**Kick-off: floor-cleaning robot with charging dock**

Until now we have made moulded assemblies and small geared drives for other firms' floor-care products. Sales wants a complete one: a robot that vacuums and damp-mops the floors of a flat by itself and returns to its dock. Buyers are households without time to clean daily. Plan for 300,000 sets a year at a mid-market price, so cost counts in every choice. We also sell drives separately, so each must be built and run-tested as a unit.

**The home**
- It must pass under furniture with 90 mm of clearance, and turn on the spot between chair legs 390 mm apart.
- Robot and dock together: 4.5 kg at most.
- It crosses square-edged carpet strips 5 mm high and stops at stair edges from full speed.
- It notices furniture at a push of no more than 5 N.
- It finds its way through several rooms and cleans them in order.

**Cleaning**
- Travel at 0.3 m/s, for 2.5 hours on a charge in normal cleaning. Full again within 8 hours.
- 2,500 Pa of suction, a swept width of at least 150 mm, and cleaning that reaches 25 mm past the body into corners.
- At least 500 ml of dust and 170 ml of water.
- The owner clears hair from everything that turns on the floor without tools.

**The dock**
- It stands against a wall, within 150 x 150 mm and 110 mm high.
- It runs from 100 to 240 V through a loose cord with an IEC 60320 C7 connector.
- Robot and dock must pass IEC 60335.

We have moulding halls, a toolroom, presses and assembly lines. Our usual suppliers cover castings, machined and sheet parts, springs, rubber, textiles, extrusions, electronics, motors and cells.

## Design

**What a 5 mm strip and a stair edge demand**

I allow 3.7 kg for the robot, or 36 N. The front caster is the hard case at a strip. With a radius of 13 mm and an estimated 8 N on it, it needs 8 × √(13² − 8²)/8 = 10 N of push; a radius of 11 mm would take 12 N, nearly all the grip that the tyres have with the mop on. A 70 mm drive wheel carrying 14 N then needs 14 N × 18 mm = 0.25 N·m to climb the same edge. I set the wheel drives at 0.15 N·m continuous and 0.5 N·m peak.

At a stair, braking at 3 m/s² from 0.3 m/s takes 15 mm. The front edge sensors must therefore look well ahead of the caster's contact.

**A round body without a turret**

A square body that turns between legs 390 mm apart can have sides of only 276 mm. A round one can use the whole width, so the body has a radius of 175 mm.

A rotating laser would map well, but a 15 mm turret on an 80 mm body breaks the 90 mm limit. A camera flush in the top does the job, with an optical tracker that watches the floor. The height goes to the dust bin instead.

**Wheels that follow the floor**

Motors inside the wheels would save room, but the 370-size motor is 30.8 mm long and the tyre 20 mm wide. Rigid wheels would lose grip whenever the caster climbs. So each wheel sits on an arm 60 mm long that drops 26 mm, and the motor lies in the arm's pivot, where it hardly moves its leads.

Four spur stages give 60:1. Peak torque asks 0.5/60 = 8.3 mN·m of the motor before losses. Its rating of 5 W at 6,000 rpm is 8 mN·m, so the peak is for short climbs only. In the last stage the tooth force is 0.5 N·m/14.4 mm = 35 N. On 4.4 mm of face at module 0.8, with a form factor of 0.33, that is 30 MPa, which the acetal axle gear takes briefly. The PA6 pinion that drives it is weaker, yielding at some 45 MPa when moist, so repeated climbs are to be tested on it. The axle runs in two oil-filled bronze bushes.

A 20 N spring on a 26 mm horn presses the tyre down with 20 × 26/60 = 8.7 N. That is less than the wheel's share of the weight, so the arms normally rest on their upper stops and the ride height is fixed. At full drop the horn works a switch that reports a lifted robot.

**A brush that rises over the strip**

The roller is 40 mm across and 167 mm long. Fixed in the chassis, its guard would strike a 5 mm strip, because its skids run 2.2 mm above the floor. The roller, its motor and its tunnel therefore float on two trunnions 44 mm ahead of the roller. Seven degrees of swing lift the roller 5.4 mm, and a ramp of about 35° on the guard starts the lift. A two-fold rubber bellows keeps the moving tunnel sealed to the bin.

The 385-size motor drives the roller at 1,200 rpm through 6.6:1. A square drive lets the roller slide off endwise once the guard is unclipped. A three-armed side brush sweeps a radius of 65 mm at the right front corner.

**Dust above, water below**

One box for dust and water would need 670 ml. The bay between roller and blower gives the bin about 550 ml: roughly 590 ml inside its walls, less the filter and the finger wells in its door. So water gets its own flat tank, which slides under the tail and carries the mop pad. Its water room is 196 cm² by 10.2 mm, nearly 200 ml before ribs. A small pump meters the water to the pad.

Air passes a flap, the bin and a pleated filter, then enters a bought 2,500 Pa blower from below. The exhaust slots total about 1,050 mm² against 616 mm² at the blower's inlet, so they don't throttle it.

**Touch, edges and the way home**

The front half of the body is a floating bumper. Two sprung levers push it out, and their flags enter optical switches after 1.5 mm. By then each spring gives 2.7 N on a 20 mm arm. The tips press square on the bumper's curved wall, 25° off the push and on an arm of 27.5 mm, so the push is 2 × 2.7 × 20/27.5 × cos 25° = 3.6 N.

Four infrared sensors look down near the rim. The front pair sits 25 mm ahead of the caster's contact, which leaves 10 mm, or 33 ms, for the electronics to react.

The robot steers home between infrared beams. Two leaf contacts in the dock's foot meet 17 mm square pads beside the caster. The contacts are switched on only when the robot stands on them.

**Energy for 2.5 hours**

A bought 14.4 V, 5.2 Ah pack holds 75 Wh, an average of 30 W over 2.5 hours. It lies across the body ahead of the brush. Charging at 0.8 A takes 5.2/0.8 = 6.5 hours plus the final taper. The dock holds a sealed 19.8 V, 1 A supply and a C8 inlet for the given cord.

**Tooling for 300,000 sets**

Most shaped pieces are injection moulded, with 0.6° of draft on tall walls and walls mostly from 1.6 to 3 mm.
- **Covers and body:** ABS. Chassis and dock, which surround the electrical parts, take a V0 grade.
- **Gear cases:** glass-filled PA6 for stiffness between shafts. The side brush's light drive has acetal cases.
- **Gears:** acetal and PA6 alternate in each train, so like plastics never mesh.
- **Sensor windows and tank:** polycarbonate, dark where it must pass infrared. The tank halves are welded.
- **Seals and pads:** foam, rubber sheet and microfibre cut on steel-rule dies.
- **Metal:** headed steel axles and caster stem, sintered bushes, stamped contacts, coiled springs.

Motors, blower, pump, pack, camera, bearings, pins and screws are bought.

**Wires, building and cleaning**

The main board lies over the caster and the front half of the battery, with sockets round its edges. Rear harnesses run between each tyre's hood and the arm's spring, where fences keep them off the coils. Camera and key leads lie in loops, so they can be plugged in with the upper shell held 100 mm above the board.

Wheel arms, brush module and side drive are built and tested first. The chassis takes its sensors and caster, then the brush from below and the arms from above. Ducts, blower, levers and boards follow. Ten screws from below close the shell. Bumper, battery and bottom cover come next, then the pieces the owner removes.

Guard, roller, side brush and caster all come off by hand. The wheel arms don't: they lie under screwed housings inside the shell. I accepted the slower repair for simpler housings, but the owner's need to clear hair overrules that.

**Check against the memo**

The changes called for below before release aren't in the model yet: it still has the old tyre tread and mop front, and wheel arms and wheels that don't come off by hand.

- **Height 90 mm:** met, 80 mm, or 80.4 mm over a key at its upper stop.
- **Turning in 390 mm:** met, 374 mm. The robot turns about its drive wheels, 8 mm behind the middle, and the rubber strip at its nose reaches 187 mm from there. Only soft bristles reach further.
- **Mass 4.5 kg:** met by estimate at 3.95 kg, to be weighed.
- **5 mm strip:** missed by this sum with the mop on. The torque is there, but with the mop taking about 6 N, the drive wheels carry some 22 N. At a friction of 0.6 they grip with 13 N against the 10 N the caster needs, which leaves 3 N to drag a damp pad pressed down with 6 N. That gets the caster up if the pad's friction stays below 0.5, but the tyres then need a friction of 18/30 = 0.6 to climb the edge even without the pad's drag, so with it they slip. The mop's front rail, only 3.6 mm up, must ride over the edge as well. Before release the tyres need a tread with more grip, its rubber and pattern to be found by trial, and the mop's front a slope that starts above the strip. The pad has to follow that slope, so the tank's floor must rise toward the front, and the pump and water outlets close behind it have to move. The crossing is then to be tested.
- **Stair edges:** to be tested at full speed. Just after reversing, the caster still points forward and its contact is only 11 mm behind the sensors, less than the braking distance, so the controller holds the robot to 0.15 m/s for the first 50 mm, while the caster swings round. It then runs on 5 mm in the electronics' 33 ms and brakes in 4 mm.
- **Touch at 5 N:** met head-on at about 3.6 N before friction, which must add no more than 1.4 N; friction and flank hits to be tested. A full-speed hit carries 0.17 J, far more than the springs absorb in 4 mm, so the bumper reaches its stops.
- **Mapping:** to be tested, above all in dim rooms, where a camera is weaker than a laser.
- **0.3 m/s:** met, 82 rpm on 70 mm tyres, where the motors' rated 6,000 rpm gives 100 rpm.
- **2.5 hours:** to be tested. It holds up to a 30 W average; at 40 W the pack lasts 1.9 hours. The motors' ratings add up to 47 W, so in normal cleaning the controller holds the average to 30 W, slowing the blower first, at some cost in suction.
- **8-hour charge:** to be tested with the taper.
- **2,500 Pa:** met as the blower's rating, at its full 25 W only. That would leave 5 W of the 30 W average for everything else, so in normal cleaning the blower runs slower and gives less. Suction at the brush is to be tested at both speeds.
- **Swept width and reach:** met, 161 mm across the roller's blades, and about 33 mm past the rubber strip.
- **Dust and water:** met, about 550 ml and nearly 200 ml.
- **Hair removal without tools:** met for brushes and caster, missed for the drive wheels. They don't come off by hand, and their hubs are only shielded against hair. Before release the wheel arms must be made to come out by hand, and the wheels, now pressed on their axles, to slide off them. To be worked out are pivots that open downward, a catch that holds them shut, a spring and plugs that the owner can undo from below, and a keyed seat for the hub. The small roller under the tank's rear snaps in; whether it comes out by hand is to be tested.
- **Drives tested as units:** met as drawn. Wheel arms, brush drive and side drive each close in their own case with their motor, so they can run before they go into the robot.
- **Dock size:** met, 131 × 129 × 93 mm without the cord's plug, which stands out at one side. Within 150 mm only 21 mm are left for it there, so the cord may need an angled connector. At about 0.25 kg it slides under the robot's push, so it relies on the wall.
- **Mains and cord:** met by the bought supply, rated for 100 to 240 V, and the C8 inlet, which takes the C7 connector.
- **IEC 60335:** to be tested.
- **Price and 300,000 sets a year:** not costed. Suppliers' prices, mould cavities and line times are to be worked out before release.

Two more points stay open. At full drop the wheel spring presses with only about 3.3 N, so a hanging wheel pulls weakly. It needs a spring of lower rate and more preload, still to be worked out. The bellows may also hold the brush up in the last part of its 2.7 mm of downward travel. Its force must be measured against the frame's weight, and its folds made softer or deeper if it does.

design.py (build123d, millimetres) builds the pieces and their assembly, and ends with product, the parts list, where each made piece names the folder of its shop programs. Its other words: bodies: what moves as one, the first standing still; joins: how the copies of a body hold; joints: a tree, each at 0 in the pose drawn; stops: copies that meet at the end of a range; couples: gears, screws, belts and cables; followers: pushed along until they touch; rolls: how it runs on the floor; springs: their two ends; cables: drawn only; order: each copy with the way it comes from, and how far; show: about six seconds of the product at work; along: threaded on before the wire is fixed; bends: pressed aside as the other moves; limbs: a latch, tab or flap that bends as part of its piece; yearly: how many are made in a year; spec: the ratings, loads, sizes and flows of such a product; drives: what moves each axis. Part 1 of 5:

FILE: design.py
"""Camera-guided robot vacuum and mop, standing on its charging dock. The nose points to -x; the left side is -y."""
import collections
import functools
import math

from build123d import *


# Moulding
DRAFT = 0.6
WALL, MEDIUM, THIN = 3, 2.4, 1.6
PLAY = 0.15  # a side, between mouldings that move on each other
LEFT, RIGHT = -1, 1
SIDES = (LEFT, RIGHT)

# Thread-forming screws (ISO 7049), by diameter
SMALL, LARGE = 2.2, 2.9
PILOT = {SMALL: 1.75, LARGE: 2.3}
CLEAR = {SMALL: 2.5, LARGE: 3.3}
BOSS = {SMALL: 4.8, LARGE: 6}
HAT_D, HAT_RISE = 10, 8  # hollow feet that locate a housing on the chassis' bosses

# Body
BODY_R, HEIGHT = 175, 80
NOSE_R = 165  # the chassis behind the bumper
FLOOR_UNDER = 20
FLOOR = FLOOR_UNDER + WALL
DECK = 76
DECK_UNDER = DECK - WALL
RIM_TOP, RIM_IN_R, RIM_CHAMFER = 79, 168.5, 1.8
LEDGE_X, LEDGE_R = -1.5, 168.5  # the deck's front edge, centred in the bumper's float
RETURN_X, RETURN_SLOPE = 4, 0.85  # the rear wall turns in behind each end of the bumper
VENT_COLUMNS, VENT_FROM, VENT_STEP, VENT_ARC = 3, 16, 9.7, 8.9  # degrees from the tail
VENT_ROWS, VENT_Z, VENT_PITCH, VENT_H = 10, 30, 4.2, 1.5
TOWERS = [(-98, 58), (-20, 158), (72, 143), (100, 124), (156, 58)]  # shell screws on each side
TOWER_TOP = 60
FEED_POST = (-50, 0)  # the chassis' sprue stands on it

# Top
TOP_R, TOP_SKIRT_R, TOP_EDGE, TOP_UNDER = 164, 166.2, 78, 77.2
SEAM_X, SEAM_GAP = -68, 0.8
CAMERA_X, BUTTON_PITCH, BUTTON_D, BUTTON_TRAVEL = -89.5, 23.3, 18, 0.3
LAMP_Y = -6  # from each key
BUTTON_PLAY = 0.4  # over the flange, so that the panel never holds a key down
BUTTONS = [(CAMERA_X - k * BUTTON_PITCH, 0) for k in (1, 2)]
CAMERA_SCREWS, CAMERA_SEAT = [(CAMERA_X, -14), (CAMERA_X, 14)], 67
BUTTON_BOARD_Z, BUTTON_SCREWS = 66.4, [(-124.5, -13), (-124.5, 13), (-144, -12), (-105, -12)]
HINGE_X, HINGE_Y, HINGE_Z, HINGE_W, HINGE_PIN, HINGE_PIN_L, LID_OPEN = -80, 80, 74.5, 15, 2.5, 24, 95
NECK_R, NECK_T, LID_GRIP = 13.5, 6.2, 12  # a fingernail lifts the lid within this many degrees of the tail
PANEL_HOOKS = [(-72, 62, 0), (-72, 98, 0), (-150, 42, 180)]  # x, y, the way the barb faces
PANEL_CATCH, PANEL_HOOK_W = 68.5, 12
HOOK_T, BARB = 1.3, 0.5
TOOL_AT, TOOL_TRAY = (-30, 30), 73.4

# Bumper, about its own centre
BUMPER_X, BUMPER_TRAVEL, BUMPER_Z, BUMPER_END = -3, 4, 19, 4.5
BUMPER_IN_R, BUMPER_CORNER = 167.6, 3
BUMPER_FLOAT = [(1.75, 2.5), (BUMPER_TRAVEL, 1)]  # how far it gives back and to either side
BAND_Z, BAND_H, BAND_END, BAND_T = 45, 18.5, -14, 2
RUB_H, RUB_T, RUB_END = 8, 1, 0
STRIP_Z, STRIP_SCREW_R, STRIP_SCREW_STEP = 16.4, 170.2, 28.5
BUMPER_BOSS_TOP = 27
BUMPER_PEGS, PEG_D, TAB_Z = [(-136, 80), (-36, 158.5)], 4, 17.3
LEVER_PIVOT, LEVER_Z, LEVER_H, LEVER_TIP_Y, LEVER_TIP_R = (-148, 38), 31, 6, 72, 3
LEVER_SPRING_Y, LEVER_SPRING_X = 58, (-150, -129)
FLAG_SWITCH_X, FLAG_SWITCH_SCREW, FLAG_GAP = -134, (-134, 82), 1.5  # a hit on the flank moves the near flag 3.5 and the far one 0.9
FLAG_Y = (0.5, 1.6)  # from the middle of the switch's slot, which the flag crosses as it swings in

# Underside
COVER_Z, COVER_T, COVER_RIM_T, COVER_FLAT_R, COVER_SLOPE, COVER_END = 10, 2.6, 1.8, 148, 0.294, 48.4
COVER_SCREWS, COVER_SEAT = [(-115, 78), (-37, 37)], 12.6
COVER_HOOKS, COVER_HOOK_X, COVER_HOOK_W = [(60, 21.2), (155, FLOOR)], COVER_END + 0.2, 8  # y and the height of the catch
PAD_AT, PAD_SIZE, PAD_Z, PAD_T, PAD_SCREW = (-127, 42.5), 17, 10.6, 0.38, 13.5
TERMINAL_T, TERMINAL_L = 0.5, 9  # a ring terminal under each pad's screw
CLIFF_R, CLIFF_ANGLES, CLIFF_Z, CLIFF_EAR, CLIFF_BLADE = 157.5, (16.6, 65), 12, 18.5, (7, 1.4)
CLIFF_EYE, CLIFF_WIRE, CLIFF_SEAT, CLIFF_PANE = 3.6, (0.9, 9), FLOOR_UNDER - 1.05, CLIFF_Z + 1.3
TRACKER_AT, TRACKER_L, TRACKER_W, TRACKER_TOP, TRACKER_SEAT, TRACKER_HAT = (-94, -102), 42, 20, 37, 41.5, 14
CASTER_X, CASTER_WELL_D, CASTER_ROOF, CASTER_SOCKET, CASTER_TRAIL, CASTER_D, CASTER_W, STEM_D = -133, 52, 36, 49, 7, 26, 20, 4
CASTER_PIN, CASTER_PIN_L, GRIP_RING_D, GRIP_RING_WIRE = 3, 26, 4.7, 0.5  # fork and roller pull out by hand
SOCKET_FLARE, SOCKET_LEAD = 0.5, 1.4  # a cone at each end of the socket closes the grip ring
BAY = (-86.6, -47.4, -68.2, 68.2)  # battery bay
BAY_ROOF, BATTERY_Z = 51.6, 13.6
PLUG_X, PLUG_Z, PACK_LEAD_Y, RISER_Y = -37.6, 17.5, -20, 21.5  # the pack unplugs under the bottom cover

# Gearboxes: the floor's inside is z = 0, the motor lies below it
BOX_H, BOX_PLATE, BOX_WALL = 12, 2, 1.7
GEAR_GAP, GEAR_W, GEAR_PIN, GEAR_SHIFT, BACKLASH = 0.8, 4.4, 2, 0.3, 0.15
GEAR_L = BOX_H - 2 * GEAR_GAP
TAIL_BOSS_D, SHAFT_FLAT = 6.2, 0.3
WHEEL_STAGES = [(0.5, 12, 32), (0.6, 14, 34), (0.7, 12, 37), (0.8, 12, 36)]  # module, pinion, wheel: 60 to 1
BRUSH_STAGES = [(0.7, 12, 50), (0.7, 19, 30)]  # 6.6 to 1
SIDE_STAGES = [(0.5, 12, 40), (0.6, 12, 40), (0.6, 12, 40)]  # 37 to 1
Motor = collections.namedtuple("Motor", "d length shaft boss holes screw")
WHEEL_MOTOR, BRUSH_MOTOR, SIDE_MOTOR = Motor(24.4, 30.8, 2, 6.4, 17, 3), Motor(27.7, 38, 2.3, 10, 16, 2.5), Motor(32, 19.5, 2, 6.2, 17, 2.5)  # sizes 370, 385 and 500

# Wheel modules
WHEEL_D, TYRE_W, TRACK, RIM_D, TREAD, TREAD_BLOCKS = 70, 20, 240, 58, 2.5, 20
RIM_LUG_W, RIM_LUG_H, TYRE_STRETCH = 4, 1.2, 1.3
PIVOT_X, PIVOT_Z, ARM_Y, ARM_DROP = -52, 40, 133, 26
AXLE = (60, -5)  # from the pivot
AXLE_D, AXLE_TIP_D, AXLE_L, BUSH_D, BUSH_L, AXLE_BOSS = 4.95, 4.6, 32, 8, 4, 13.5
JOURNAL_D, STUB_D = 28, 10
WHEEL_EARS = [(14, 13.5), (24, -14.2), (52, 16)]
HORN_H, HORN_W, FINGER_H = 26, 8, 30
HOOD_FRONT, HOOD_REAR, HOOD_IN, HOOD_STEP, HOOD_OUT, HOOD_T, HOOD_TOP = -70, 47, 107, 136, 151.4, 1.8, 72.7
HOOD_SPREAD = 0.3  # the outer wall's foot stands out by what its draft takes from the arm's end float
TYRE_ROOM = 1.7  # over the tyre as moulded, which grows when it is stretched on its hub
HOOD_ROOF = PIVOT_Z + WHEEL_EARS[2][1] + BOSS[SMALL] / 2  # the arm's upper stop
HOOD_HATS = [(-36, 155.5), (51, 112), (51, 142)]
SPRING_POST_X = 38
SPRING_HOOKS = (PIVOT_X + 1.25, SPRING_POST_X + 3.25)  # where the hooks' wire lies, in the horn's eye and in the post's notch
DROP_SWITCH_X, DROP_SWITCH_Y = -36.6, 139.6

# Main brush
ROLLER_X, ROLLER_Z, ROLLER_D, ROLLER_FROM, ROLLER_TO = -2, 20, 40, -79.3, 88
SLEEVE_D, CORE_D, BLADE_SWEEP, WIRE_Y, WIRE_X = 23, 20, 7.5, 28, (-21.5, 18)
BLADE_FROM, ROW_FROM, ROW_SEAT_R, ROW_NECK_R, RIDGE_R = 5.2, 7, 10.8, 12.6, 14  # the bristle strips' backs lie in T-slots
WIRE_D, WIRE_Z, WIRE_BEND, WIRE_LEG = 1, 2.8, 1.1, 5
DOG, DOG_L, DOG_R = 6, 8.3, 0.8  # square drive; with the guard off, the roller slides off it and drops out
FLOAT_X, FLOAT_Z, FLOAT_Y, FLOAT_PIN, FLOAT_UP, FLOAT_DOWN = -46, 17, 76, 5, 7, 3.5  # the roller rises 5.4 and sinks 2.7
FLOAT_REST = (-31.8, -30.2)  # the ribs that the frame hangs on when the robot is lifted
FRAME_FROM, FRAME_TO, FRAME_T, FRAME_TOP = -84, 93.6, 1.8, 43.3
FRAME_SCREWS = [(26, 10.2), (10, 44.4)]  # x, z
BRUSH_EARS = [(14.5, -1), (-15, -7.5), (-7.5, 36.5)]
BRUSH_MOTOR_ANGLE = 125
GUARD = (-28.4, 41.2, -104, 104)
GUARD_Z, GUARD_TOP, GUARD_RIM, GUARD_CATCH = 4, 5.8, 9.6, 21
RAMP_TOP, SKID_Z = 11.5, 2.2  # the ramp starts above the cover's underside; the frame's weight presses the roller 1.3 into the floor before the skids carry it
GUARD_HOOK, GUARD_LATCH, GUARD_LATCH_W = (-26.4, 50), (33, 50), 12  # the faces that they catch on
FLANGE_GAP = 0.7  # the roller's flanges dip into the mouth, and run clear of its ends
MOUTH = (-17.5, 15, ROLLER_FROM - FLANGE_GAP, ROLLER_TO + FLANGE_GAP)
BRUSH_WELL_X, BRUSH_WELL_Y, MOTOR_WELL_Y = -29, 104.5, -42
THROAT, HUMP, BIN_SLOPE, HUMP_FRONT = 23.2, 34, 36.4, 10  # the three 45 degree faces, from the roller's axis
INLET_Y, TUNNEL_ROOF = 38, 52.4

# Side brush
SIDE_BRUSH_AT, SIDE_BRUSH_R, SIDE_ARM_R, SIDE_DROOP, SIDE_HUB_Z = (-88, 116), 65, 36, 12, 11  # the floor bends the tufts up by 3.6
SIDE_MOTOR_AT, SIDE_BOX_Z, SIDE_SQUARE = (-102, 83), 39, 5
SIDE_SHAFT_D, SIDE_SQUARE_Z, SIDE_GROOVE_Z, SIDE_FLANGE_Z, SIDE_RING_TOP = 7.8, (9.6, 15), 21.4, 8, 11.6
SIDE_MOUNTS = [(-74, 83), (-117, 111), (-122, 76)]
SIDE_EARS = [(14, -7), (-16.5, -4), (12, 12.5)]

# Bin and air path
BIN = (6, 90, -102, 102)
BIN_TOP, DOOR_Z, DOOR_TOP, BIN_CATCH = 72.4, 73.4, 75.8, 62
DOOR_HINGE, DOOR_HINGE_Y, DOOR_OPEN, KNUCKLE_D, KNUCKLE_W, DOOR_PIN_L = (92.8, BIN_TOP), 85, 120, 5.2, 7, 14
DOOR_PIN_SEAT, DOOR_PIN_HOLE = GEAR_PIN - 0.02, GEAR_PIN + 0.2  # the pin's knurl bites into its seat
DOOR_LATCH, DOOR_LATCH_W, DOOR_LATCH_TAB, DOOR_LATCH_BEND = (BIN[0] - 1, 0), 18, 5, 4.5
BIN_RIB_X, BIN_RIB_T, BIN_RIB_Y, BIN_BAY_TOP = 61, 3.2, 105, 56
SEAL_T, SEAL_ROOM = 1.5, 1  # foam, and what it is squeezed to
FILTER_Z, FILTER_W, FILTER_H, FILTER_DEPTH = 45, 126, 32, 10
DUCT_FACE, DUCT_BACK, DUCT_TOP, DUCT_LOW = 95, 106, 68, 40
DUCT_HATS = [(100, 73.5), (100, -73.5), (164.6, 12)]
BLOWER_AT, BLOWER_D, BLOWER_Z, BLOWER_H, BLOWER_INLET, BLOWER_EAR_R, BLOWER_SEAT = (138.5, 12), 64, 42.2, 24, 28, 37, 50
BLOWER_EAR_ANGLES = (55, 125, 305)
SNOUT = (110, 130, 44, 64)  # x and z of the blower's outlet
EXHAUST_Y, EXHAUST_TOP, EXHAUST_HATS = -24, 71, [(107, -94), (149, -24.8)]
SPEAKER_ANGLE, SPEAKER_R, SPEAKER_Z, SPEAKER_D = 30, 161, 48, 28
MAGNET_AT, HALL_AT = (80, 95.6), (80, 105.4)

TANK_R, TANK_FRONT, TANK_Z, TANK_RIM, TANK_TOP, TANK_DRY, TANK_T = 170, 49, 4, 16.4, 18.4, 74, 2.2
MOP_T, MOP_FRONT, TAPE_T = 5, 52.5, 1  # the tank squeezes the pad to 4, which presses it on the floor with about 6 N
HEM_AT, HEM_D, HEM_T, HEM_END, HEM_Y = (46.2, 6.4), 2.6, 0.6, 62, 155  # the cord along the pad's leading edge, and its flap
WELD_BEAD = 0.4  # the energy director, drawn as moulded: the weld melts it into the rim
RAIL_X, RAIL_Y, RAIL_T, RAIL_LIP = (51, 73), 98, 3, 2.2
LATCH_X, LATCH_Y, LATCH_Z, LATCH_W, LATCH_H, LATCH_TRAVEL, LATCH_SEAT = 63, 146, 11.6, 22, 9.2, 3.5, 129
FILLER_AT, FILLER_D, FILLER_TURN, FILLER_FLAP, FILLER_SEAT = (101, 116), 10, -42, (-13, 9), TANK_TOP - 0.6
TANK_ROLLER_X, TANK_ROLLER_D = 160, 9
PUMP_AT, CROSS_AT, NOZZLE_Y, TUBE_Z, TANK_PLUG_AT = (68, -76), (58, 0), 70, 11, (64, -118)
PIN_RAMP = (4, 8, 1)  # length, width and depth of the lead-in for the socket's spring pins
HOOK_TAPES = [(70, -110), (70, 110), (125, -55), (125, 55)]

# Boards
BOARD_T = 1.6
MAIN_Z, MAIN_SCREWS, MAIN_RESTS = 56, [(-136, 18), (-94, 36)], [(-78, 10), (-78, 42)]
SENSOR_Z, SENSOR_R, SENSOR_ARC, SENSOR_POST_ANGLE, CARRIER_TOP = 46, (150, 164), (180 - 61.5, 180 + 56), 36, 64
SENSOR_ANGLES, RECEIVER_ANGLE = (14, 26, 47), 3.5
WALL_EYES, WALL_SIGHT = [(-90.5, 126.5), (-83, 131.5)], (143, 157)  # the wall sensor looks square at the wall on the side brush's side
SOCKETS = {  # on the main board: series, x, y, turn
    "left wheel": ("PH", -70.5, -54, 90), "brush": ("PH", -70.5, -32, 90), "tank": ("PH", -70.5, -22, 90), "camera": ("FFC", -74, -6, 270), "blower": ("PH", -70.5, 12, 90),
    "battery": ("VH side", -79, 28, 90), "right wheel": ("PH", -70.5, 54, 90), "rear": ("PH", -83, 61, 0), "tracker": ("PH", -83, -61, 0), "side brush": ("PH", -112, 61, 0),
    "pads": ("PH", -112, -61, 0), "sensors": ("SH", -125, -27, 90), "buttons": ("SH", -126, 29, 90),
    **{f"{side} {name}": ("SH", -127, s * y, 90) for side, s in (("left", LEFT), ("right", RIGHT)) for name, y in (("front cliff", 40), ("bumper", 47.5), ("flank cliff", 55))},
}
MATED = {"PH": 8, "SH": 6.3}  # the height of an upright socket with its plug
SENSOR_PLUG, BUTTON_PLUG, ENCODER_PLUG, BEACON_PLUGS = (-148.4, -54), (-114.7, 13.4), (-8.4, 0), [(-3, -28), (-3, 28)]
ENCODER_D, HALL_R = 12, 5.6  # 23 mT at the Hall latches, which need 5 at most

# Dock, about the middle of its tower
DOCK_AT, DOCK_TURN = (-218, 6), -8
DOCK_D, DOCK_W, DOCK_H, DOCK_R, DOCK_Z, DOCK_NOSE = 53, 129, 93, 13, 1.5, 104
DOCK_WINDOW = (-1.5, 18, 90)  # back edge, bottom, top
FOOT_HIGH, FOOT_LOW, FOOT_KNEE, FOOT_NOTCH = 15.5, 8.8, 66, (60, 24)
CONTACT_X, CONTACT_ROOT, CONTACT_Z, CONTACT_T, CONTACT_W = 88, 40, 7.6, 0.6, 7
DOCK_TOWERS, DOCK_TOWER_TOP, DOCK_SCREWS = [(-14, 40)], 76, [(34, 55)]
BEACON_Z, BEACON_POSTS, BEACON_Y, SUPPLY_SCREWS = 50, [(8, 48)], 30, [(6.5, 32)]
DOCK_FEET, INLET_X, INLET_FACE = [(-14, 24), (58, 52)], -8, DOCK_W / 2 - 0.5
INLET_L, INLET_PITCH, INLET_LOBE, INLET_RECESS, INLET_PIN, INLET_PIN_L = 18, 8.6, 8.6, 16, 2.36, 14.5  # IEC 60320 C8
BASE_TOP = DOCK_Z + 1.8


# Places
def polar(r, angle, centre=(0, 0)):
    return centre[0] + r * math.cos(math.radians(angle)), centre[1] + r * math.sin(math.radians(angle))


def bearing_to(a, b):
    return math.degrees(math.atan2(b[1] - a[1], b[0] - a[0]))


def both(*points):
    """Each point on the left, then on the right."""
    return [(p[0], s * p[1], *p[2:]) for p in points for s in SIDES]


def at(point, z=0, turn=0):
    return Location((point[0], point[1], z), (0, 0, turn))


FLIP = Location((0, 0, 0), (180, 0, 0))
TO_X = Location((0, 0, 0), (90, 90, 0))  # a piece's z along +x, its x along +y
TO_Y = {s: Location((0, 0, 0), (-90 * s, 0, 0)) for s in SIDES}  # a piece's z out to that side


def spacing(stage):
    module, pinion, wheel = stage
    return module * (pinion + wheel) / 2


def tip_r(stage):
    return stage[0] * (stage[2] / 2 + 1 - GEAR_SHIFT)


def gear_centres(stages, motor, output, angles):
    """The first gears lie at the given angles from the motor; the last one closes the gap to the output."""
    centres = [motor]
    for stage, angle in zip(stages, angles):
        centres.append(polar(spacing(stage), angle, centres[-1]))
    a, b, gap = spacing(stages[-2]), spacing(stages[-1]), math.dist(centres[-1], output)
    swing = math.degrees(math.acos(min((a * a + gap * gap - b * b) / (2 * a * gap), 1)))
    return centres + [polar(a, bearing_to(centres[-1], output) + swing * math.copysign(1, angles[0] if angles else 1), centres[-1]), output]


WHEEL_CENTRES = gear_centres(WHEEL_STAGES, (0, 0), AXLE, (10, 5))
BRUSH_CENTRES = gear_centres(BRUSH_STAGES, polar(sum(map(spacing, BRUSH_STAGES)), BRUSH_MOTOR_ANGLE), (0, 0), ())
SIDE_BOX = at(SIDE_BRUSH_AT, SIDE_BOX_Z) * FLIP


def in_side_box(point):
    return point[0] - SIDE_BRUSH_AT[0], SIDE_BRUSH_AT[1] - point[1]


SIDE_CENTRES = gear_centres(SIDE_STAGES, in_side_box(SIDE_MOTOR_AT), (0, 0), (-40,))
ARM = {s: Location((PIVOT_X, s * ARM_Y, PIVOT_Z)) * TO_Y[s] for s in SIDES}
BRUSH_BOX = Location((ROLLER_X, FRAME_FROM - BOX_PLATE, ROLLER_Z)) * TO_Y[LEFT]
SLOPE = Location((ROLLER_X, 0, ROLLER_Z), (0, 45, 0))  # z points from the roller into the bin
BUMPER = at((BUMPER_X, 0))
DOCK = at(DOCK_AT, 0, DOCK_TURN)
STRIP_SCREWS = [polar(STRIP_SCREW_R, 180 + k * STRIP_SCREW_STEP) for k in range(-3, 4)]
SENSOR_POSTS = both(polar(sum(SENSOR_R) / 2, 180 - SENSOR_POST_ANGLE))
BLOWER_EARS = [polar(BLOWER_EAR_R, a, BLOWER_AT) for a in BLOWER_EAR_ANGLES]
TRACKER_HATS = [(TRACKER_AT[0] + s * TRACKER_HAT, TRACKER_AT[1]) for s in SIDES]
PAD_SCREWS = both((PAD_AT[0] + PAD_SCREW, PAD_AT[1]))
CLIFFS = [(180 - s * a, s * way) for a, way in zip(CLIFF_ANGLES, (-1, 1)) for s in SIDES]  # angle, and the end that has the screw


def on_cliff(cliff, along, out=0):
    angle, end = cliff
    return polar(along * end, angle + 90, polar(CLIFF_R + out, angle))


CLIFF_LEADS = [on_cliff(c, -CLIFF_WIRE[1] if k < 2 else CLIFF_WIRE[1], CLIFF_WIRE[0]) for k, c in enumerate(CLIFFS)]
PAD_LEADS = both((PAD_AT[0] + PAD_SCREW, PAD_AT[1] + TERMINAL_L + 5))
CLIFF_PLACES = [at(polar(CLIFF_R, a), 0, a) for a, _ in CLIFFS]


def wall_r(z, foot=BUMPER_Z):
    """The outer wall leans in by its draft."""
    return BODY_R - (z - foot) * math.tan(math.radians(DRAFT))


# Sketches
def rect(x0, x1, y0, y1, r=0):
    with BuildSketch() as sketch:
        with Locations(((x0 + x1) / 2, (y0 + y1) / 2)):
            RectangleRounded(abs(x1 - x0), abs(y1 - y0), r) if r else Rectangle(abs(x1 - x0), abs(y1 - y0))
    return sketch.sketch


def plate(length, width, r=0, centre=(0, 0)):
    return rect(centre[0] - length / 2, centre[0] + length / 2, centre[1] - width / 2, centre[1] + width / 2, r)


def grown(box, by, r=0):
    return rect(box[0] - by, box[1] + by, box[2] - by, box[3] + by, r)


def discs(d, *centres):
    with BuildSketch() as sketch:
        with Locations(*(centres or [(0, 0)])):
            Circle(d / 2)
    return sketch.sketch


def poly(*points, r=0):
    area = sum(a[0] * b[1] - a[1] * b[0] for a, b in zip(points, points[1:] + points[:1]))
    with BuildSketch() as sketch:
        Polygon(*(points if area > 0 else points[::-1]), align=None)
        if r:
            fillet(sketch.vertices(), r)
    return sketch.sketch


def belt(*circles):
    """The outline round circles (centre, radius), taken anticlockwise."""
    pairs = list(zip(circles, circles[1:] + circles[:1]))
    normals = [bearing_to(a, b) - math.degrees(math.acos((ra - rb) / math.dist(a, b))) for (a, ra), (b, rb) in pairs]
    with BuildSketch() as sketch:
        with BuildLine():
            for ((a, ra), (b, rb)), before, after in zip(pairs, normals[-1:] + normals, normals):
                ThreePointArc(polar(ra, before, a), polar(ra, before + (after - before) % 360 / 2, a), polar(ra, after, a))
                Line(polar(ra, after, a), polar(rb, after, b))
        make_face()
    return sketch.sketch


def oval(a, b, width):
    return belt((a, width / 2), (b, width / 2))


def sector(r0, r1, a0, a1):
    with BuildSketch() as sketch:
        with BuildLine():
            ThreePointArc(polar(r1, a0), polar(r1, (a0 + a1) / 2), polar(r1, a1))
            Line(polar(r1, a1), polar(r0, a1))
            ThreePointArc(polar(r0, a1), polar(r0, (a0 + a1) / 2), polar(r0, a0))
            Line(polar(r0, a0), polar(r1, a0))
        make_face()
    return sketch.sketch


def pair(sketch):
    """A sketch on the right side, and its mirror image."""
    return Sketch([*sketch.faces(), *(face.rotate(Axis.X, 180) for face in sketch.faces())])


def rounded(sketch, r, pick):
    """Fillets the corners of a sketch that pick(x, y) chooses."""
    face = sketch.face()
    return Sketch([face.fillet_2d(r, [v for v in face.vertices() if pick(v.X, v.Y)])])


def teeth(module, count, shift):
    """Involute teeth of 20 degrees; the first points along +x."""
    angle, pitch_r = math.radians(20), module * count / 2
    base, root, tip = pitch_r * math.cos(angle), pitch_r - module * (1.25 - shift), pitch_r + module * (1 + shift)

    def half(r):
        roll = math.acos(min(base / r, 1))
        return math.degrees((math.pi / 2 + 2 * shift * math.tan(angle) - BACKLASH / 2) / count + math.tan(angle) - angle - math.tan(roll) + roll)

    radii, edges = (root, (max(base, root) + tip) / 2, tip), []
    for k in range(count):
        middle = 360 * k / count
        rise, fall = ([polar(r, middle + way * half(r)) for r in radii] for way in (-1, 1))
        edges += [Edge.make_three_point_arc(*rise), Edge.make_line(rise[2], fall[2]), Edge.make_three_point_arc(*fall[::-1]),
                  Edge.make_line(fall[0], polar(root, middle + 360 / count - half(root)))]
    return Sketch([Face(Wire(edges))])


# Solids
def prism(sketch, z0, z1, draft=DRAFT):
    """Has the sketch's size at z0 and narrows toward z1. Walls of 3 mm and less go without the usual draft."""
    solids = []
    for face in sketch.faces():
        solid = Solid.extrude(face.moved(Location((0, 0, z0))), (0, 0, z1 - z0))
        if draft and (abs(z1 - z0) > 3 or draft != DRAFT):
            walls = [f for f in solid.faces() if f.bounding_box().size.Z > 0.1]
            solid = solid.draft(walls, Plane((0, 0, z0), z_dir=(0, 0, z1 - z0)), draft)
        solids.append(solid)
    return Part(solids)


def across(sketch, y0, y1):
    """A sketch in x and z, drawn along y."""
    return Part([Solid.extrude(Plane.XZ.offset(-y0) * face, (0, y1 - y0, 0)) for face in sketch.faces()])


def across_pair(sketch, y0, y1):
    return Part([*across(sketch, y0, y1).solids(), *across(sketch, -y0, -y1).solids()])


def turned(*points):
    """A section in r and z, revolved about z."""
    return Solid.revolve((Plane.XZ * poly(*points)).face(), 360, Axis.Z)


def rod(d, z0, z1, edge=0.2):
    return turned((0, z0), (d / 2 - edge, z0), (d / 2, z0 + edge), (d / 2, z1 - edge), (d / 2 - edge, z1), (0, z1))


def hook(root, catch, width, tip=2.4):
    """A snap arm from z = root. Its barb faces +x and catches on a wall that begins at x = 0 and ends at z = catch; the arm runs on to its tip."""
    way, lean = math.copysign(1, catch - root), abs(catch - root) * math.tan(math.radians(DRAFT))
    profile = poly((-0.1 - HOOK_T - 2 * lean, root), (-0.1 - lean, root), (-0.1, catch), (BARB, catch), (BARB, catch + 0.4 * way), (-0.1, catch + 1.6 * way),
                   (-0.4, catch + tip * way), (-0.1 - HOOK_T, catch + tip * way))
    return across(profile, -width, width) & prism(plate(12, width), root, catch + (tip + 1) * way)


# Features of the part that is being built
def pad(sketch, z0, z1, draft=DRAFT):
    add(prism(sketch, z0, z1, draft))


def cut(*solids):
    add(list(solids), mode=Mode.SUBTRACT)


def pocket(sketch, z0, z1, draft=DRAFT):
    cut(prism(sketch, z0, z1, draft))


def bore(d, z0, z1, *centres, draft=0, lead=0.3):
    """A hole from z0 to z1 with a lead-in chamfer at its mouth."""
    way, end = math.copysign(1, z1 - z0), d / 2 - abs(z1 - z0) * math.tan(math.radians(draft))
    hole = turned((0, z0), (d / 2 + lead, z0), (d / 2, z0 + way * lead), (end, z1), (0, z1))
    cut(*(at(centre) * hole for centre in centres or [(0, 0)]))


def bosses(screw, z0, z1, *centres, depth=None):
    """Screw bosses from z0; the pilot holes go in at z1."""
    pad(discs(BOSS[screw] + round(abs(z1 - z0) / 50, 1), *centres), z0, z1)
    bore(PILOT[screw], z1, z1 + math.copysign(depth or abs(z1 - z0) + 0.5, z0 - z1), *centres, draft=DRAFT)


def posts(z0, z1, *centres, plate_t=WALL):
    """Tall bosses for the large screw, cored out from under their plate."""
    pad(discs(7.6, *centres), z0, z1)
    bore(PILOT[LARGE], z1, z1 - 10.5, *centres, draft=DRAFT)
    pocket(discs(4.2, *centres), z0 - plate_t, z1 - 12)


def towers(z0, z1, *centres, plate_t=WALL):
    """Hollow towers through which a screw goes up into the shell above."""
    pad(discs(10.6, *centres), z0, z1)
    pocket(discs(7.4, *centres), z0 - plate_t, z1 - 2)
    pocket(discs(CLEAR[LARGE], *centres), z1 - 2, z1)


def hats(*centres):
    pad(discs(HAT_D, *centres), FLOOR, FLOOR + HAT_RISE + 2)
    bore(BOSS[LARGE] + 0.5, FLOOR, FLOOR + HAT_RISE, *centres, draft=DRAFT)
    pocket(discs(CLEAR[LARGE], *centres), FLOOR + HAT_RISE, FLOOR + HAT_RISE + 2)


def mirrored(part):
    with BuildPart() as other_hand:
        add(mirror(part, Plane.XZ, mode=Mode.PRIVATE))
    return other_hand.part


# Body
def rear_plan(inset=0):
    """The rear wall's outline, with its returns behind the bumper's ends."""
    x = RETURN_X + inset * math.hypot(1, RETURN_SLOPE)
    near, far = (x - 5 * RETURN_SLOPE, NOSE_R - 5), (x + 20 * RETURN_SLOPE, NOSE_R + 20)
    plan = discs(2 * (BODY_R - inset)) & poly(near, far, (200, far[1]), (200, -far[1]), (far[0], -far[1]), (near[0], -near[1]))
    return rounded(plan, 4 - inset, lambda x, y: abs(y) > NOSE_R)


def below_slope(distance, front=HUMP_FRONT):
    """In x and z: what lies under the 45 degree face at that distance from the roller's axis."""
    total = ROLLER_X + ROLLER_Z + distance * math.sqrt(2)
    return poly((front, FLOOR_UNDER), (total - FLOOR_UNDER, FLOOR_UNDER), (front, total - front))


def wheel_well(front):
    tyre = TRACK / 2 - TYRE_W / 2 - 1
    return rect(-37, 45, tyre, ARM_Y + 1, 1) + rect(front, 28, ARM_Y - 3, ARM_Y + 14.6, 1) + rect(-40, 28, ARM_Y, HOOD_OUT - HOOD_T, 1)


def cliff_plan(by=0):
    return rounded(rounded(rect(-6.5 - by, 6 + by, -15 - by, 15 + by), 6 + by, lambda x, y: x < 0), 2 + by, lambda x, y: x > 5)


def tracker_plan(by=0):
    x, y, half = *TRACKER_AT, (TRACKER_L - TRACKER_W) / 2
    return oval((x, y - half), (x, y + half), TRACKER_W + 2 * by)


def rail_windows():
    return pair(rect(*RAIL_X, RAIL_Y - 3.7, RAIL_Y))


def make_chassis():
    """The floor that carries every module."""
    with BuildPart() as chassis:
        pad(discs(2 * NOSE_R) + rear_plan(WALL + 0.3), FLOOR_UNDER, FLOOR)
        # Rim walls and ribs
        nose = [sector(NOSE_R - MEDIUM, NOSE_R - 0.2, 180 + a, 180 + b) for a, b in ((-58, -47), (-40, -31), (-17, 17), (31, 40), (47, 58))]
        pad(Sketch(nose), FLOOR, SENSOR_Z - 3.5)
        pad(pair(sector(BODY_R - WALL - 3.4, BODY_R - WALL - 0.6, 50, 84)), FLOOR, TOWER_TOP)
        ribs = [oval(TOWERS[3], polar(BODY_R - WALL - 2, 53), 2), oval(TOWERS[2], polar(BODY_R - WALL - 2, 63), 2), oval(TOWERS[2], TOWERS[3], 2), oval(TOWERS[3], (DUCT_FACE - 2, BIN[3] + 2), 2),
                rect(BAY[1], BRUSH_WELL_X - 1, 11, 13), rect(-109, BAY[0], 9, 11), oval(TOWERS[0], MAIN_SCREWS[1], 2)]
        pad(pair(Sketch() + ribs), FLOOR, FLOOR + 14)
        pad(pair(rect(DUCT_FACE - 1.4, DUCT_FACE + 1.2, 81, BIN[3] + 3.4) + rect(58, 60.4, 124, 159)), FLOOR, 56)
        under = [rect(-106, BAY[0], 20, 22), rect(-107, -105, 21, 65), rect(-132, -106, 62, 64), rect(BAY[1], -32, 29, 31)]
        pad(pair(Sketch() + under), FLOOR_UNDER, COVER_Z + COVER_T)
        # Brush tunnel, and the hump that the bin lies on
        add(across(below_slope(HUMP), -110, 110) & prism(plate(200, 2 * BRUSH_WELL_Y + 4.4), FLOOR, 60))
        pad(rect(BRUSH_WELL_X - WALL, HUMP_FRONT + 0.6, MOTOR_WELL_Y, BRUSH_WELL_Y + 2.2), FLOOR, TUNNEL_ROOF + WALL)
        cut(across(below_slope(HUMP - WALL, 0), -110, 110) & prism(plate(200, 2 * BRUSH_WELL_Y), FLOOR_UNDER, TUNNEL_ROOF))
        pocket(rect(BRUSH_WELL_X, HUMP_FRONT - 0.2, -BRUSH_WELL_Y, BRUSH_WELL_Y), FLOOR_UNDER, TUNNEL_ROOF)
        pocket(rect(-40, -20, -BRUSH_WELL_Y, MOTOR_WELL_Y), FLOOR_UNDER, FLOOR)
        pocket(pair(rect(FLOAT_X + 2, -20, FLOAT_Y - 0.5, FLOAT_Y + 4.5)), FLOOR_UNDER, FLOOR)
        pocket(rect(13, 29.7, -INLET_Y - 4, INLET_Y + 4, 2), 25, 60, 0)
        pad(pair(rect(FLOAT_X - 4.4, FLOAT_X + 4.4, FLOAT_Y + 4.3, FLOAT_Y + 9)), FLOOR_UNDER, FLOAT_Z - 2.5)
        pocket(pair(plate(FLOAT_PIN + 0.4, 12, centre=(FLOAT_X, FLOAT_Y + 7))), FLOAT_Z - 2.5, FLOAT_Z + FLOAT_PIN / 2 + PLAY)
        # Battery bay
        pad(grown(BAY, WALL, 4), FLOOR, BAY_ROOF + 2)
        pad(grown(BAY, MEDIUM, 3.4), FLOOR_UNDER, COVER_Z + COVER_T)
        pocket(grown(BAY, 0.1, 1), COVER_Z + COVER_T, BAY_ROOF)
        pocket(plate(8, 8, centre=(BAY[1], PACK_LEAD_Y)), COVER_Z + COVER_T, FLOOR_UNDER)
        pad(plate(12.8, 9, centre=(PLUG_X, 7)) - plate(10.2, 10, centre=(PLUG_X, 7)), FLOOR_UNDER, PLUG_Z - 2)
        pocket(plate(8, 12, 1, (PLUG_X, RISER_Y)), FLOOR_UNDER, FLOOR)  # the battery's socket passes it edgewise
        pad(pair(rect(MAIN_SCREWS[1][0] + 2.4, BAY[0] - 1, MAIN_SCREWS[1][1] - 2.4, MAIN_SCREWS[1][1] + 2.4)), FLOOR, BAY_ROOF + 2)
        pad(discs(4.5, FEED_POST), BAY_ROOF + 2, TOWER_TOP)
        pad(discs(4, *both(*MAIN_RESTS)), BAY_ROOF + 2, MAIN_Z)
        pad(pair(plate(5, 2, centre=(TOWERS[0][0] - 6.2, TOWERS[0][1]))), FLOOR, MAIN_Z)
        # Caster well and socket
        caster = (CASTER_X, 0)
        pad(discs(CASTER_WELL_D + 2 * MEDIUM, caster), FLOOR, CASTER_ROOF + 2)
        pocket(discs(CASTER_WELL_D, caster), FLOOR_UNDER, CASTER_ROOF)
        pad(discs(8.4, caster), CASTER_ROOF + 2, CASTER_SOCKET)
        pad(Sketch() + [at(caster, 0, a) * plate(CASTER_WELL_D + 2, THIN) for a in (-45, 45)], CASTER_ROOF + 2, CASTER_SOCKET - 5)
        socket_r = STEM_D / 2 + PLAY
        cut(at(caster) * turned((0, CASTER_ROOF), (socket_r + SOCKET_FLARE, CASTER_ROOF), (socket_r, CASTER_ROOF + SOCKET_LEAD),
                                (socket_r, CASTER_SOCKET - SOCKET_LEAD), (socket_r + SOCKET_FLARE, CASTER_SOCKET), (0, CASTER_SOCKET)))
        # Wheel wells, and the cradles of the arms' pivots
        pocket(pair(wheel_well(PIVOT_X - 1.5)), FLOOR_UNDER, FLOOR)
        for d, y, top in ((JOURNAL_D, HOOD_IN, 34), (STUB_D, HOOD_OUT - HOOD_T, 37)):
            cradles = prism(pair(rect(PIVOT_X - d / 2, PIVOT_X + d / 2, y, y + HOOD_T)), FLOOR, top)
            add(cradles - across_pair(discs(d + 2 * PLAY, (PIVOT_X, PIVOT_Z)), y - 1, y + 3))
        # Charging pads, cliff sensors, floor tracker and side brush; each lead's plug or terminal passes its hole
        pedestals = rect(PAD_AT[0] - 8.3, PAD_AT[0] + 7.5, PAD_AT[1] - 8.3, PAD_AT[1] + 8.3, 2)
        pad(pair(pedestals), FLOOR_UNDER, PAD_Z + PAD_T)
        pocket(pair(plate(12.4, 13.2, 1, (PAD_AT[0] - 0.4, PAD_AT[1]))), FLOOR, PAD_Z + PAD_T + THIN)
        from_below = PAD_SCREWS + [on_cliff(c, CLIFF_EAR) for c in CLIFFS]
        pad(discs(BOSS[SMALL], *from_below), FLOOR, 27.5)
        bore(PILOT[SMALL], FLOOR_UNDER, 26.7, *from_below, draft=DRAFT)
        pad(discs(2.3, *(on_cliff(c, -CLIFF_EAR) for c in CLIFFS)), FLOOR_UNDER, FLOOR_UNDER - 2)
        slots = [place * plate(4.8, 2 * CLIFF_WIRE[1] + 4.4, 1.5, (CLIFF_WIRE[0], 0)) for place in CLIFF_PLACES]
        pocket(discs(6, *PAD_LEADS) + slots + tracker_plan(0.2) + discs(13, SIDE_BRUSH_AT), FLOOR_UNDER, FLOOR)
        pad(discs(28, SIDE_BRUSH_AT) - discs(25, SIDE_BRUSH_AT), FLOOR_UNDER, 15.5)
        bosses(LARGE, FLOOR, SIDE_BOX_Z, *SIDE_MOUNTS, depth=14)
        # Bumper pegs, lever posts, spring seats and switch bosses
        pad(discs(12, *both(*BUMPER_PEGS)) & discs(2 * NOSE_R - 0.4), FLOOR_UNDER, BUMPER_Z + 0.2)
        add([at(p) * rod(PEG_D, STRIP_Z + 0.2, FLOOR_UNDER, 0.4) for p in both(*BUMPER_PEGS)])
        lever_under, seat = LEVER_Z - LEVER_H / 2, LEVER_SPRING_X[1]
        pad(discs(6.6, *both(LEVER_PIVOT)), FLOOR, lever_under - 0.1)
        pad(discs(5, *both(LEVER_PIVOT)), lever_under - 0.1, lever_under + LEVER_H + 0.2)
        bore(PILOT[SMALL], lever_under + LEVER_H + 0.2, FLOOR - 0.5, *both(LEVER_PIVOT), draft=DRAFT)
        pad(pair(rect(seat - 8, seat + 1.8, LEVER_SPRING_Y - 4.5, LEVER_SPRING_Y + 4.5)), FLOOR, LEVER_Z + 3.5)
        pocket(pair(rect(seat - 9, seat + 0.04, LEVER_SPRING_Y - 2.8, LEVER_SPRING_Y + 2.8)), LEVER_Z + 3.5, FLOOR)
        pad(pair(rect(seat - 8, seat + 1, LEVER_SPRING_Y - 0.7, LEVER_SPRING_Y + 0.7)), FLOOR, LEVER_Z - 2.6)
        bosses(SMALL, FLOOR, lever_under, *both(FLAG_SWITCH_SCREW))
        # Bin bay, blower and speaker
        pad(pair(rect(46, DUCT_FACE, BIN[3] + 0.8, BIN[3] + 3.2) + rect(BIN_RIB_X - 4, BIN_RIB_X + 4, BIN[3] + 0.8, BIN_RIB_Y + 2.4)), FLOOR, BIN_BAY_TOP)
        pocket(pair(rect(BIN_RIB_X - BIN_RIB_T / 2, BIN_RIB_X + BIN_RIB_T / 2, BIN[3] - 1, BIN_RIB_Y + 0.3)), BIN_BAY_TOP, FLOOR)
        pocket(plate(16, 9, centre=HALL_AT), BIN_BAY_TOP, FLOOR)
        pocket(intake_rim(0.3), FLOOR, FLOOR - SEAL_ROOM)
        pad(rect(SNOUT[0], SNOUT[1], EXHAUST_Y - MEDIUM, EXHAUST_Y), FLOOR, SNOUT[2] - 0.2)
        with Locations(at((0, 0), 0, SPEAKER_ANGLE)):
            pad(rect(SPEAKER_R - 2, SPEAKER_R, -12, 12) + rect(SPEAKER_R - 9, SPEAKER_R - 1, -0.9, 0.9), FLOOR, SPEAKER_Z + 12)
            pad(rect(SPEAKER_R - 1, SPEAKER_R + 5, -0.8, 0.8), FLOOR, SPEAKER_Z - SPEAKER_D / 2 - 0.1)
        pad(plate(14.8, 6.8, 0.5, HALL_AT) - plate(11.9, 3.9, centre=HALL_AT), FLOOR, FLOOR + 3)
        # Tank rails, guides, catches and contact block
        pocket(rail_windows() + plate(12, 6, centre=TANK_PLUG_AT), FLOOR_UNDER, FLOOR)
        pad(pair(rect(*RAIL_X, RAIL_Y, RAIL_Y + RAIL_T)), FLOOR_UNDER, TANK_RIM - 0.2, 0)
        pad(pair(rect(*RAIL_X, RAIL_Y - 3.5, RAIL_Y + RAIL_T)), TANK_RIM - 0.2, TANK_RIM - 0.2 - RAIL_LIP)
        pad(pair(rect(50, 140, 65, 66.4)) + pair(rect(LATCH_X - 0.8, LATCH_X + 3, LATCH_Y + 1.4, LATCH_Y + 7)), FLOOR_UNDER, TANK_TOP + 0.2)
        # Windows and catches of the bottom cover's hooks
        for y, catch in COVER_HOOKS:
            pocket(pair(rect(COVER_HOOK_X - 2.4, COVER_HOOK_X, y - COVER_HOOK_W / 2 - 0.5, y + COVER_HOOK_W / 2 + 0.5)), FLOOR_UNDER, FLOOR)
            if catch < FLOOR:
                pocket(pair(plate(2, COVER_HOOK_W + 1, centre=(COVER_HOOK_X, y))), catch, FLOOR)
        # Bosses, posts and towers
        bosses(LARGE, FLOOR, FLOOR + HAT_RISE, *both(*HOOD_HATS), *DUCT_HATS, *EXHAUST_HATS, *TRACKER_HATS, depth=9.4)
        bosses(LARGE, FLOOR_UNDER, COVER_SEAT + THIN, *both(*COVER_SCREWS), depth=FLOOR - COVER_SEAT - THIN)
        posts(CASTER_ROOF + 2, MAIN_Z, *both(MAIN_SCREWS[0]), plate_t=2)
        posts(FLOOR, MAIN_Z, *both(MAIN_SCREWS[1]))
        posts(FLOOR, SENSOR_Z, *SENSOR_POSTS)
        posts(FLOOR, BLOWER_SEAT, *BLOWER_EARS)
        pad(plate(6, 2, centre=(-sum(SENSOR_R) / 2 + 1, 0)), CASTER_ROOF + 2, SENSOR_Z)
        towers(FLOOR, TOWER_TOP, *both(*TOWERS))
    return chassis.part


def shell_room(inset=WALL):
    return prism(rear_plan(inset) + rect(-200, 20, -NOSE_R - 0.3, NOSE_R + 0.3), FLOOR_UNDER, DECK_UNDER)


def vent_span(column):
    start = VENT_FROM + column * VENT_STEP
    return [BODY_R * math.sin(math.radians(a)) for a in (start, start + VENT_ARC)]


def make_upper_shell():
    """The deck under lid and panel, and the rear wall with its vents."""
    bin_opening = (BIN[0] - 4.5, DUCT_FACE + 1.8, BIN[2] - 0.7, BIN[3] + 0.7)
    with BuildPart() as shell:
        pad(rear_plan(), FLOOR_UNDER, RIM_TOP)
        cut(shell_room())
        edge = wall_r(RIM_TOP - 3, FLOOR_UNDER)
        cut(turned((edge - RIM_CHAMFER, RIM_TOP), (edge + RIM_CHAMFER, RIM_TOP - 6), (edge + RIM_CHAMFER, RIM_TOP)))
        pocket(discs(2 * RIM_IN_R), DECK, RIM_TOP)
        pad(discs(2 * NOSE_R + 2) + (discs(2 * LEDGE_R, (LEDGE_X, 0)) & rect(-200, -4, -200, 200)), DECK_UNDER, DECK)
        # Vents: the exhaust on the left; the speaker on the right
        slots = [rect(s * y0, s * y1, z - VENT_H / 2, z + VENT_H / 2) for s in SIDES for y0, y1 in map(vent_span, range(VENT_COLUMNS))
                 for z in (VENT_Z + k * VENT_PITCH for k in range(VENT_ROWS))]
        cut(*(TO_X * prism(slot, 110, 180, 0) for slot in slots))
        # Bin well and stiffening skirt
        pocket(grown(bin_opening, 0, 4), DECK_UNDER, DECK)
        pad((grown(bin_opening, MEDIUM, 6.4) - grown(bin_opening, 0, 4)) & rect(-10, DUCT_FACE - 6, -110, 110), DECK_UNDER, 58)
        pocket(pair(plate(BIN_RIB_T + 2, 8, 1, (BIN_RIB_X, BIN_RIB_Y - 3))), 58, DECK)
        pocket(sector(TOP_R - 4, RIM_IN_R - 0.3, -LID_GRIP, LID_GRIP), DECK, DECK - 1)
        pad(sector(NOSE_R - 1.6, NOSE_R + 0.8, 95, 265), DECK_UNDER, CARRIER_TOP + 1)
        # Hinge saddles, tool tray, and the panel's catches
        pad(pair(plate(7, HINGE_PIN_L + 3, 1, (HINGE_X, HINGE_Y))), DECK_UNDER, HINGE_Z - 3.4)
        pocket(pair(rect(HINGE_X - 6, HINGE_X + 31, HINGE_Y - HINGE_W / 2 - 0.3, HINGE_Y + HINGE_W / 2 + 0.3)), DECK, 70, 0)
        groove = oval((HINGE_X, HINGE_Z), (HINGE_X, HEIGHT), HINGE_PIN + 0.2)
        cut(across_pair(groove, HINGE_Y - HINGE_PIN_L / 2 - 0.3, HINGE_Y + HINGE_PIN_L / 2 + 0.3))
        pad(plate(28, 78, 6, TOOL_AT), DECK_UNDER, TOOL_TRAY - MEDIUM)
        pocket(plate(24, 74, 4, TOOL_AT), DECK, TOOL_TRAY)
        pad(discs(4, (TOOL_AT[0], TOOL_AT[1] - 26)), TOOL_TRAY, TOOL_TRAY + 2.6)
        with Locations(*(at(h, 0, h[2]) for h in both(*PANEL_HOOKS))):
            pocket(plate(2.8, PANEL_HOOK_W + 0.6, centre=(-1.4, 0)), DECK_UNDER, DECK)
            pad(plate(THIN, PANEL_HOOK_W + 2, centre=(THIN / 2, 0)), DECK_UNDER, PANEL_CATCH)
        # Camera, buttons, their lamps' windows and the screw bosses
        pocket(discs(BUTTON_D + 0.2, (CAMERA_X, 0)) + discs(6.4, *BUTTONS) + discs(3.4, *((x, y + LAMP_Y) for x, y in BUTTONS)), DECK_UNDER, DECK)
        pocket(discs(BUTTON_D + 3.2, *BUTTONS), DECK, DECK - 1.1)
        bosses(SMALL, DECK_UNDER, CAMERA_SEAT, *CAMERA_SCREWS, depth=7.2)
        bosses(SMALL, DECK_UNDER, BUTTON_BOARD_Z + BOARD_T, *BUTTON_SCREWS)
        bosses(LARGE, DECK_UNDER, TOWER_TOP, *both(*TOWERS))
    return shell.part


def top_disc():
    """Lid and front panel are one bevelled disc with a skirt."""
    return turned((0, HEIGHT), (TOP_R, HEIGHT), (TOP_SKIRT_R, TOP_EDGE), (TOP_SKIRT_R, DECK), (TOP_SKIRT_R - 2, DECK),
                  (TOP_SKIRT_R - 2.8, TOP_UNDER), (0, TOP_UNDER))


def make_front_panel():
    edge = SEAM_X - SEAM_GAP / 2
    with BuildPart() as panel:
        add(top_disc())
        cut(across(poly((edge, 70), (edge, HEIGHT - 0.4), (edge - 1, HEIGHT + 0.6), (200, HEIGHT + 0.6), (200, 70)), -200, 200))
        # The rib along the seam stops the lid, and is sized for the 12 N at the lid's edge that tip the robot. The pads close the hinge saddles
        keepers = plate(1.4, HINGE_PIN_L, centre=(HINGE_X, HINGE_Y)) - plate(2, HINGE_W + 2, centre=(HINGE_X, HINGE_Y))
        pad(rect(edge - 1.2, edge, -149, 149) + pair(keepers), TOP_UNDER, DECK)
        pad(pair(rect(-150, edge - 1, 24, 25.2)) + pair(rect(-108, edge - 1, 118, 119.2)), TOP_UNDER, DECK)
        pocket(discs(BUTTON_D, (CAMERA_X, 0), *BUTTONS), TOP_UNDER, HEIGHT)
        with Locations(*(at(h, 0, h[2]) for h in both(*PANEL_HOOKS))):
            pad(plate(2.3, PANEL_HOOK_W + 0.2, centre=(-0.55, 0)), TOP_UNDER, DECK)
            add(hook(DECK, PANEL_CATCH, PANEL_HOOK_W))
    return panel.part

def make_lid():
    edge = SEAM_X + SEAM_GAP / 2
    with BuildPart() as lid:
        add(top_disc())
        cut(across(poly((edge, 90), (edge, TOP_EDGE), (edge + 1, TOP_UNDER), (edge + 4, TOP_UNDER), (edge + 6, 70), (-200, 70), (-200, 90)), -200, 200))
        pocket(sector(TOP_R - 2, TOP_SKIRT_R + 1, -LID_GRIP, LID_GRIP), DECK, TOP_UNDER)
        # Ribs, and the fences that locate the hinges
        ribs = [rect(x, x + 1.2, -half, half) for x, half in ((-46, 156), (20, 162), (100, 128))] + [rect(-46, 140, y - 0.6, y + 0.6) for y in (-60, 0, 60)]
        pad(Sketch() + ribs, TOP_UNDER, DECK + 0.4)
        tab = (HINGE_X, HINGE_X + 30, HINGE_Y - HINGE_W / 2, HINGE_Y + HINGE_W / 2)
        fence = (grown(tab, 1.3) - grown(tab, 0.1)) & rect(HINGE_X + 18, 0, 0, TOP_R)
        pad(pair(fence), TOP_UNDER, DECK + 0.4)
    return lid.part


def make_lid_hinge():
    """A swan neck that lifts the lid's edge over the panel."""
    under = TOP_UNDER - HINGE_Z
    reach, stop = NECK_R + NECK_T, DECK - HINGE_Z
    spoke = at((0, 0), 0, -LID_OPEN) * poly((0, -2.4), (9, -4.4), (reach + 1, -3.8), (reach + 1, stop + 2), (NECK_R + 1, stop + 2), (NECK_R - 1, stop), (0, stop)) & discs(2 * reach)
    neck = sector(NECK_R, reach, -LID_OPEN, 20) & rect(-30, 30, -30, under)
    outline = discs(5) + spoke + neck + rect(NECK_R + 1, 30, under - THIN, under)
    gusset = poly((NECK_R + 2, -7), (28, under - 1), (NECK_R + 2, under - 1))
    coring = rounded(sector(NECK_R + 2.1, reach - 2.1, -LID_OPEN - 5, 0), 0.8, lambda x, y: True)
    with BuildPart() as hinge:
        for way in SIDES:
            pad(outline + gusset, 0, way * HINGE_W / 2, 0.8)
            bore(HINGE_PIN - 0.025, way * HINGE_W / 2, 0)
            pocket(coring, way * HINGE_W / 2, way, 1.5)
    return hinge.part


def make_button():
    """Milky polycarbonate under a thin silver lacquer: it looks like metal, and glows when its lamp is on."""
    flange, hub = TOP_UNDER - BUTTON_PLAY - HEIGHT, BUTTON_BOARD_Z + BOARD_T + 5 - HEIGHT
    r = BUTTON_D / 2 - 0.2
    with BuildPart() as button:
        add(turned((0, 0), (r - 0.3, 0), (r, -0.3), (r, flange), (r + 1.4, flange), (r + 1.4, flange - 1.1), (r - 1.4, flange - 1.1), (r - 1.6, -1.6), (0, -1.6)))
        pad(discs(6.1) - discs(2.4), -1.6, hub)
    return button.part


def make_camera_bracket():
    """Its rim is the black ring round the camera's window."""
    ears = [(x - CAMERA_X, y) for x, y in CAMERA_SCREWS]
    with BuildPart() as bracket:
        pad(discs(BUTTON_D + 1) + oval(*ears, 8), CAMERA_SEAT - 2, CAMERA_SEAT)
        pad(discs(BUTTON_D), CAMERA_SEAT, HEIGHT)
        pocket(discs(14), CAMERA_SEAT - 2, HEIGHT - 1.2)
        pocket(discs(15.1), HEIGHT, HEIGHT - 1.2)
        pocket(discs(CLEAR[SMALL], *ears), CAMERA_SEAT - 2, CAMERA_SEAT)
    return bracket.part


def make_camera_window():
    with BuildPart() as window:
        add(turned((0, 0), (7.3, 0), (7.5, 0.2), (7.5, 1.2), (0, 1.2)))
    return window.part


def make_cleaning_tool():
    """Comb and hook for the roller, kept under the lid."""
    with BuildPart() as tool:
        pad(plate(18, 68, 3), 0, 2.4)
        pocket(Sketch() + [rect(x - 0.7, x + 0.7, 22, 35) for x in (-5.6, -2.8, 0, 2.8, 5.6)], 0, 2.4)
        pocket(poly((10, -16), (10, -8), (1, -3), (0, -5)), 0, 2.4)
        bore(4 + 2 * PLAY, 0, 2.4, (0, -26))
    return tool.part


# Bumper
def band_room(gap=0, depth=BAND_T):
    low, high = BAND_Z + gap, BAND_Z + BAND_H - gap
    ring = turned((wall_r(low) - depth, low + 0.2), (wall_r(low) + depth, low - 0.2), (wall_r(high) + depth, high + 0.2), (wall_r(high) - depth, high - 0.2))
    return ring & across(rect(-200, BAND_END - gap, low - 0.25, high + 0.25, 2.5), -200, 200)


def bumper_cone(z0, z1, by=0):
    return turned((0, z0), (wall_r(z0) + by, z0), (wall_r(z1) + by, z1), (0, z1))


def bumper_half(end):
    inner, outer = (end - 3.5, BUMPER_IN_R), (end, BUMPER_IN_R + 3.5)
    return poly((-200, -200), (end, -200), (outer[0], -outer[1]), (inner[0], -inner[1]), inner, outer, (end, 200), (-200, 200))


def sight_hole(y0, y1):
    return TO_X * prism(rect(y0, y1, BAND_Z + 3, BAND_Z + BAND_H - 4, 2), -200, -50, 0)


def make_bumper():
    low, high, shoulder = BAND_Z - 1.3, BAND_Z + BAND_H + 1.3, RIM_TOP - 3
    back = BAND_T + 2
    with BuildPart() as bumper:
        add(turned((BODY_R, BUMPER_Z), (wall_r(shoulder), shoulder), (wall_r(shoulder) - RIM_CHAMFER, RIM_TOP), (BUMPER_IN_R - 1, RIM_TOP), (BUMPER_IN_R - 1, DECK + 0.5),
                   (wall_r(DECK + 0.2) - WALL, DECK + 0.2), (wall_r(high + 2) - WALL, high + 2), (wall_r(high) - back, high),
                   (wall_r(low) - back, low), (wall_r(low - 2) - WALL, low - 2), (BODY_R - WALL, BUMPER_Z)))
        add(prism(bumper_half(BUMPER_END), 0, HEIGHT, 0), mode=Mode.INTERSECT)
        corner = (BUMPER_END - BUMPER_CORNER, RIM_TOP - BUMPER_CORNER)
        cut(band_room(), across(rect(corner[0], BUMPER_END + 1, corner[1], HEIGHT) - discs(2 * BUMPER_CORNER, corner), -200, 200))
        pocket(discs(2 * (BUMPER_IN_R + LEDGE_X - BUMPER_X), (LEDGE_X - BUMPER_X, 0)), RIM_TOP, DECK, 0)
        inner = wall_r(BUMPER_BOSS_TOP) - WALL
        pocket(poly((-10, 0.4 - inner), (6, -0.3 - inner), (6, inner + 0.3), (-10, inner - 0.4)), BUMPER_BOSS_TOP, DECK + 0.2)
        # Sight holes behind the band, and the lower strip's bosses
        for angle, half in ((0, 16), *((s * a, 9) for a in SENSOR_ANGLES for s in SIDES)):
            y = BODY_R * math.sin(math.radians(angle))
            cut(sight_hole(y - half, y + half))
        cut(sight_hole(*WALL_SIGHT))
        ties = [at(p, 0, bearing_to((0, 0), p)) * (discs(BOSS[SMALL]) + rect(0, 3.4, -1.6, 1.6)) for p in STRIP_SCREWS]
        pad(Sketch() + ties, BUMPER_BOSS_TOP, BUMPER_Z)
        bore(PILOT[SMALL], BUMPER_Z, BUMPER_BOSS_TOP - 1.2, *STRIP_SCREWS, draft=DRAFT)
    return bumper.part


def make_bumper_band():
    """Dark polycarbonate that passes infrared."""
    with BuildPart() as band:
        add(band_room(0.1))
        add(bumper_cone(BAND_Z - 1, HEIGHT), mode=Mode.INTERSECT)
    return band.part


def make_rubber_strip():
    low, high = BUMPER_Z + 0.3, BUMPER_Z + RUB_H
    with BuildPart() as strip:
        add(turned((wall_r(low), low), (wall_r(low) + RUB_T, low + 0.3), (wall_r(high) + RUB_T, high - 0.6), (wall_r(high) + 0.4, high), (wall_r(high), high)))
        add(across(rect(-200, RUB_END, low - 0.1, high + 0.1, 1.5), -200, 200), mode=Mode.INTERSECT)
    return strip.part
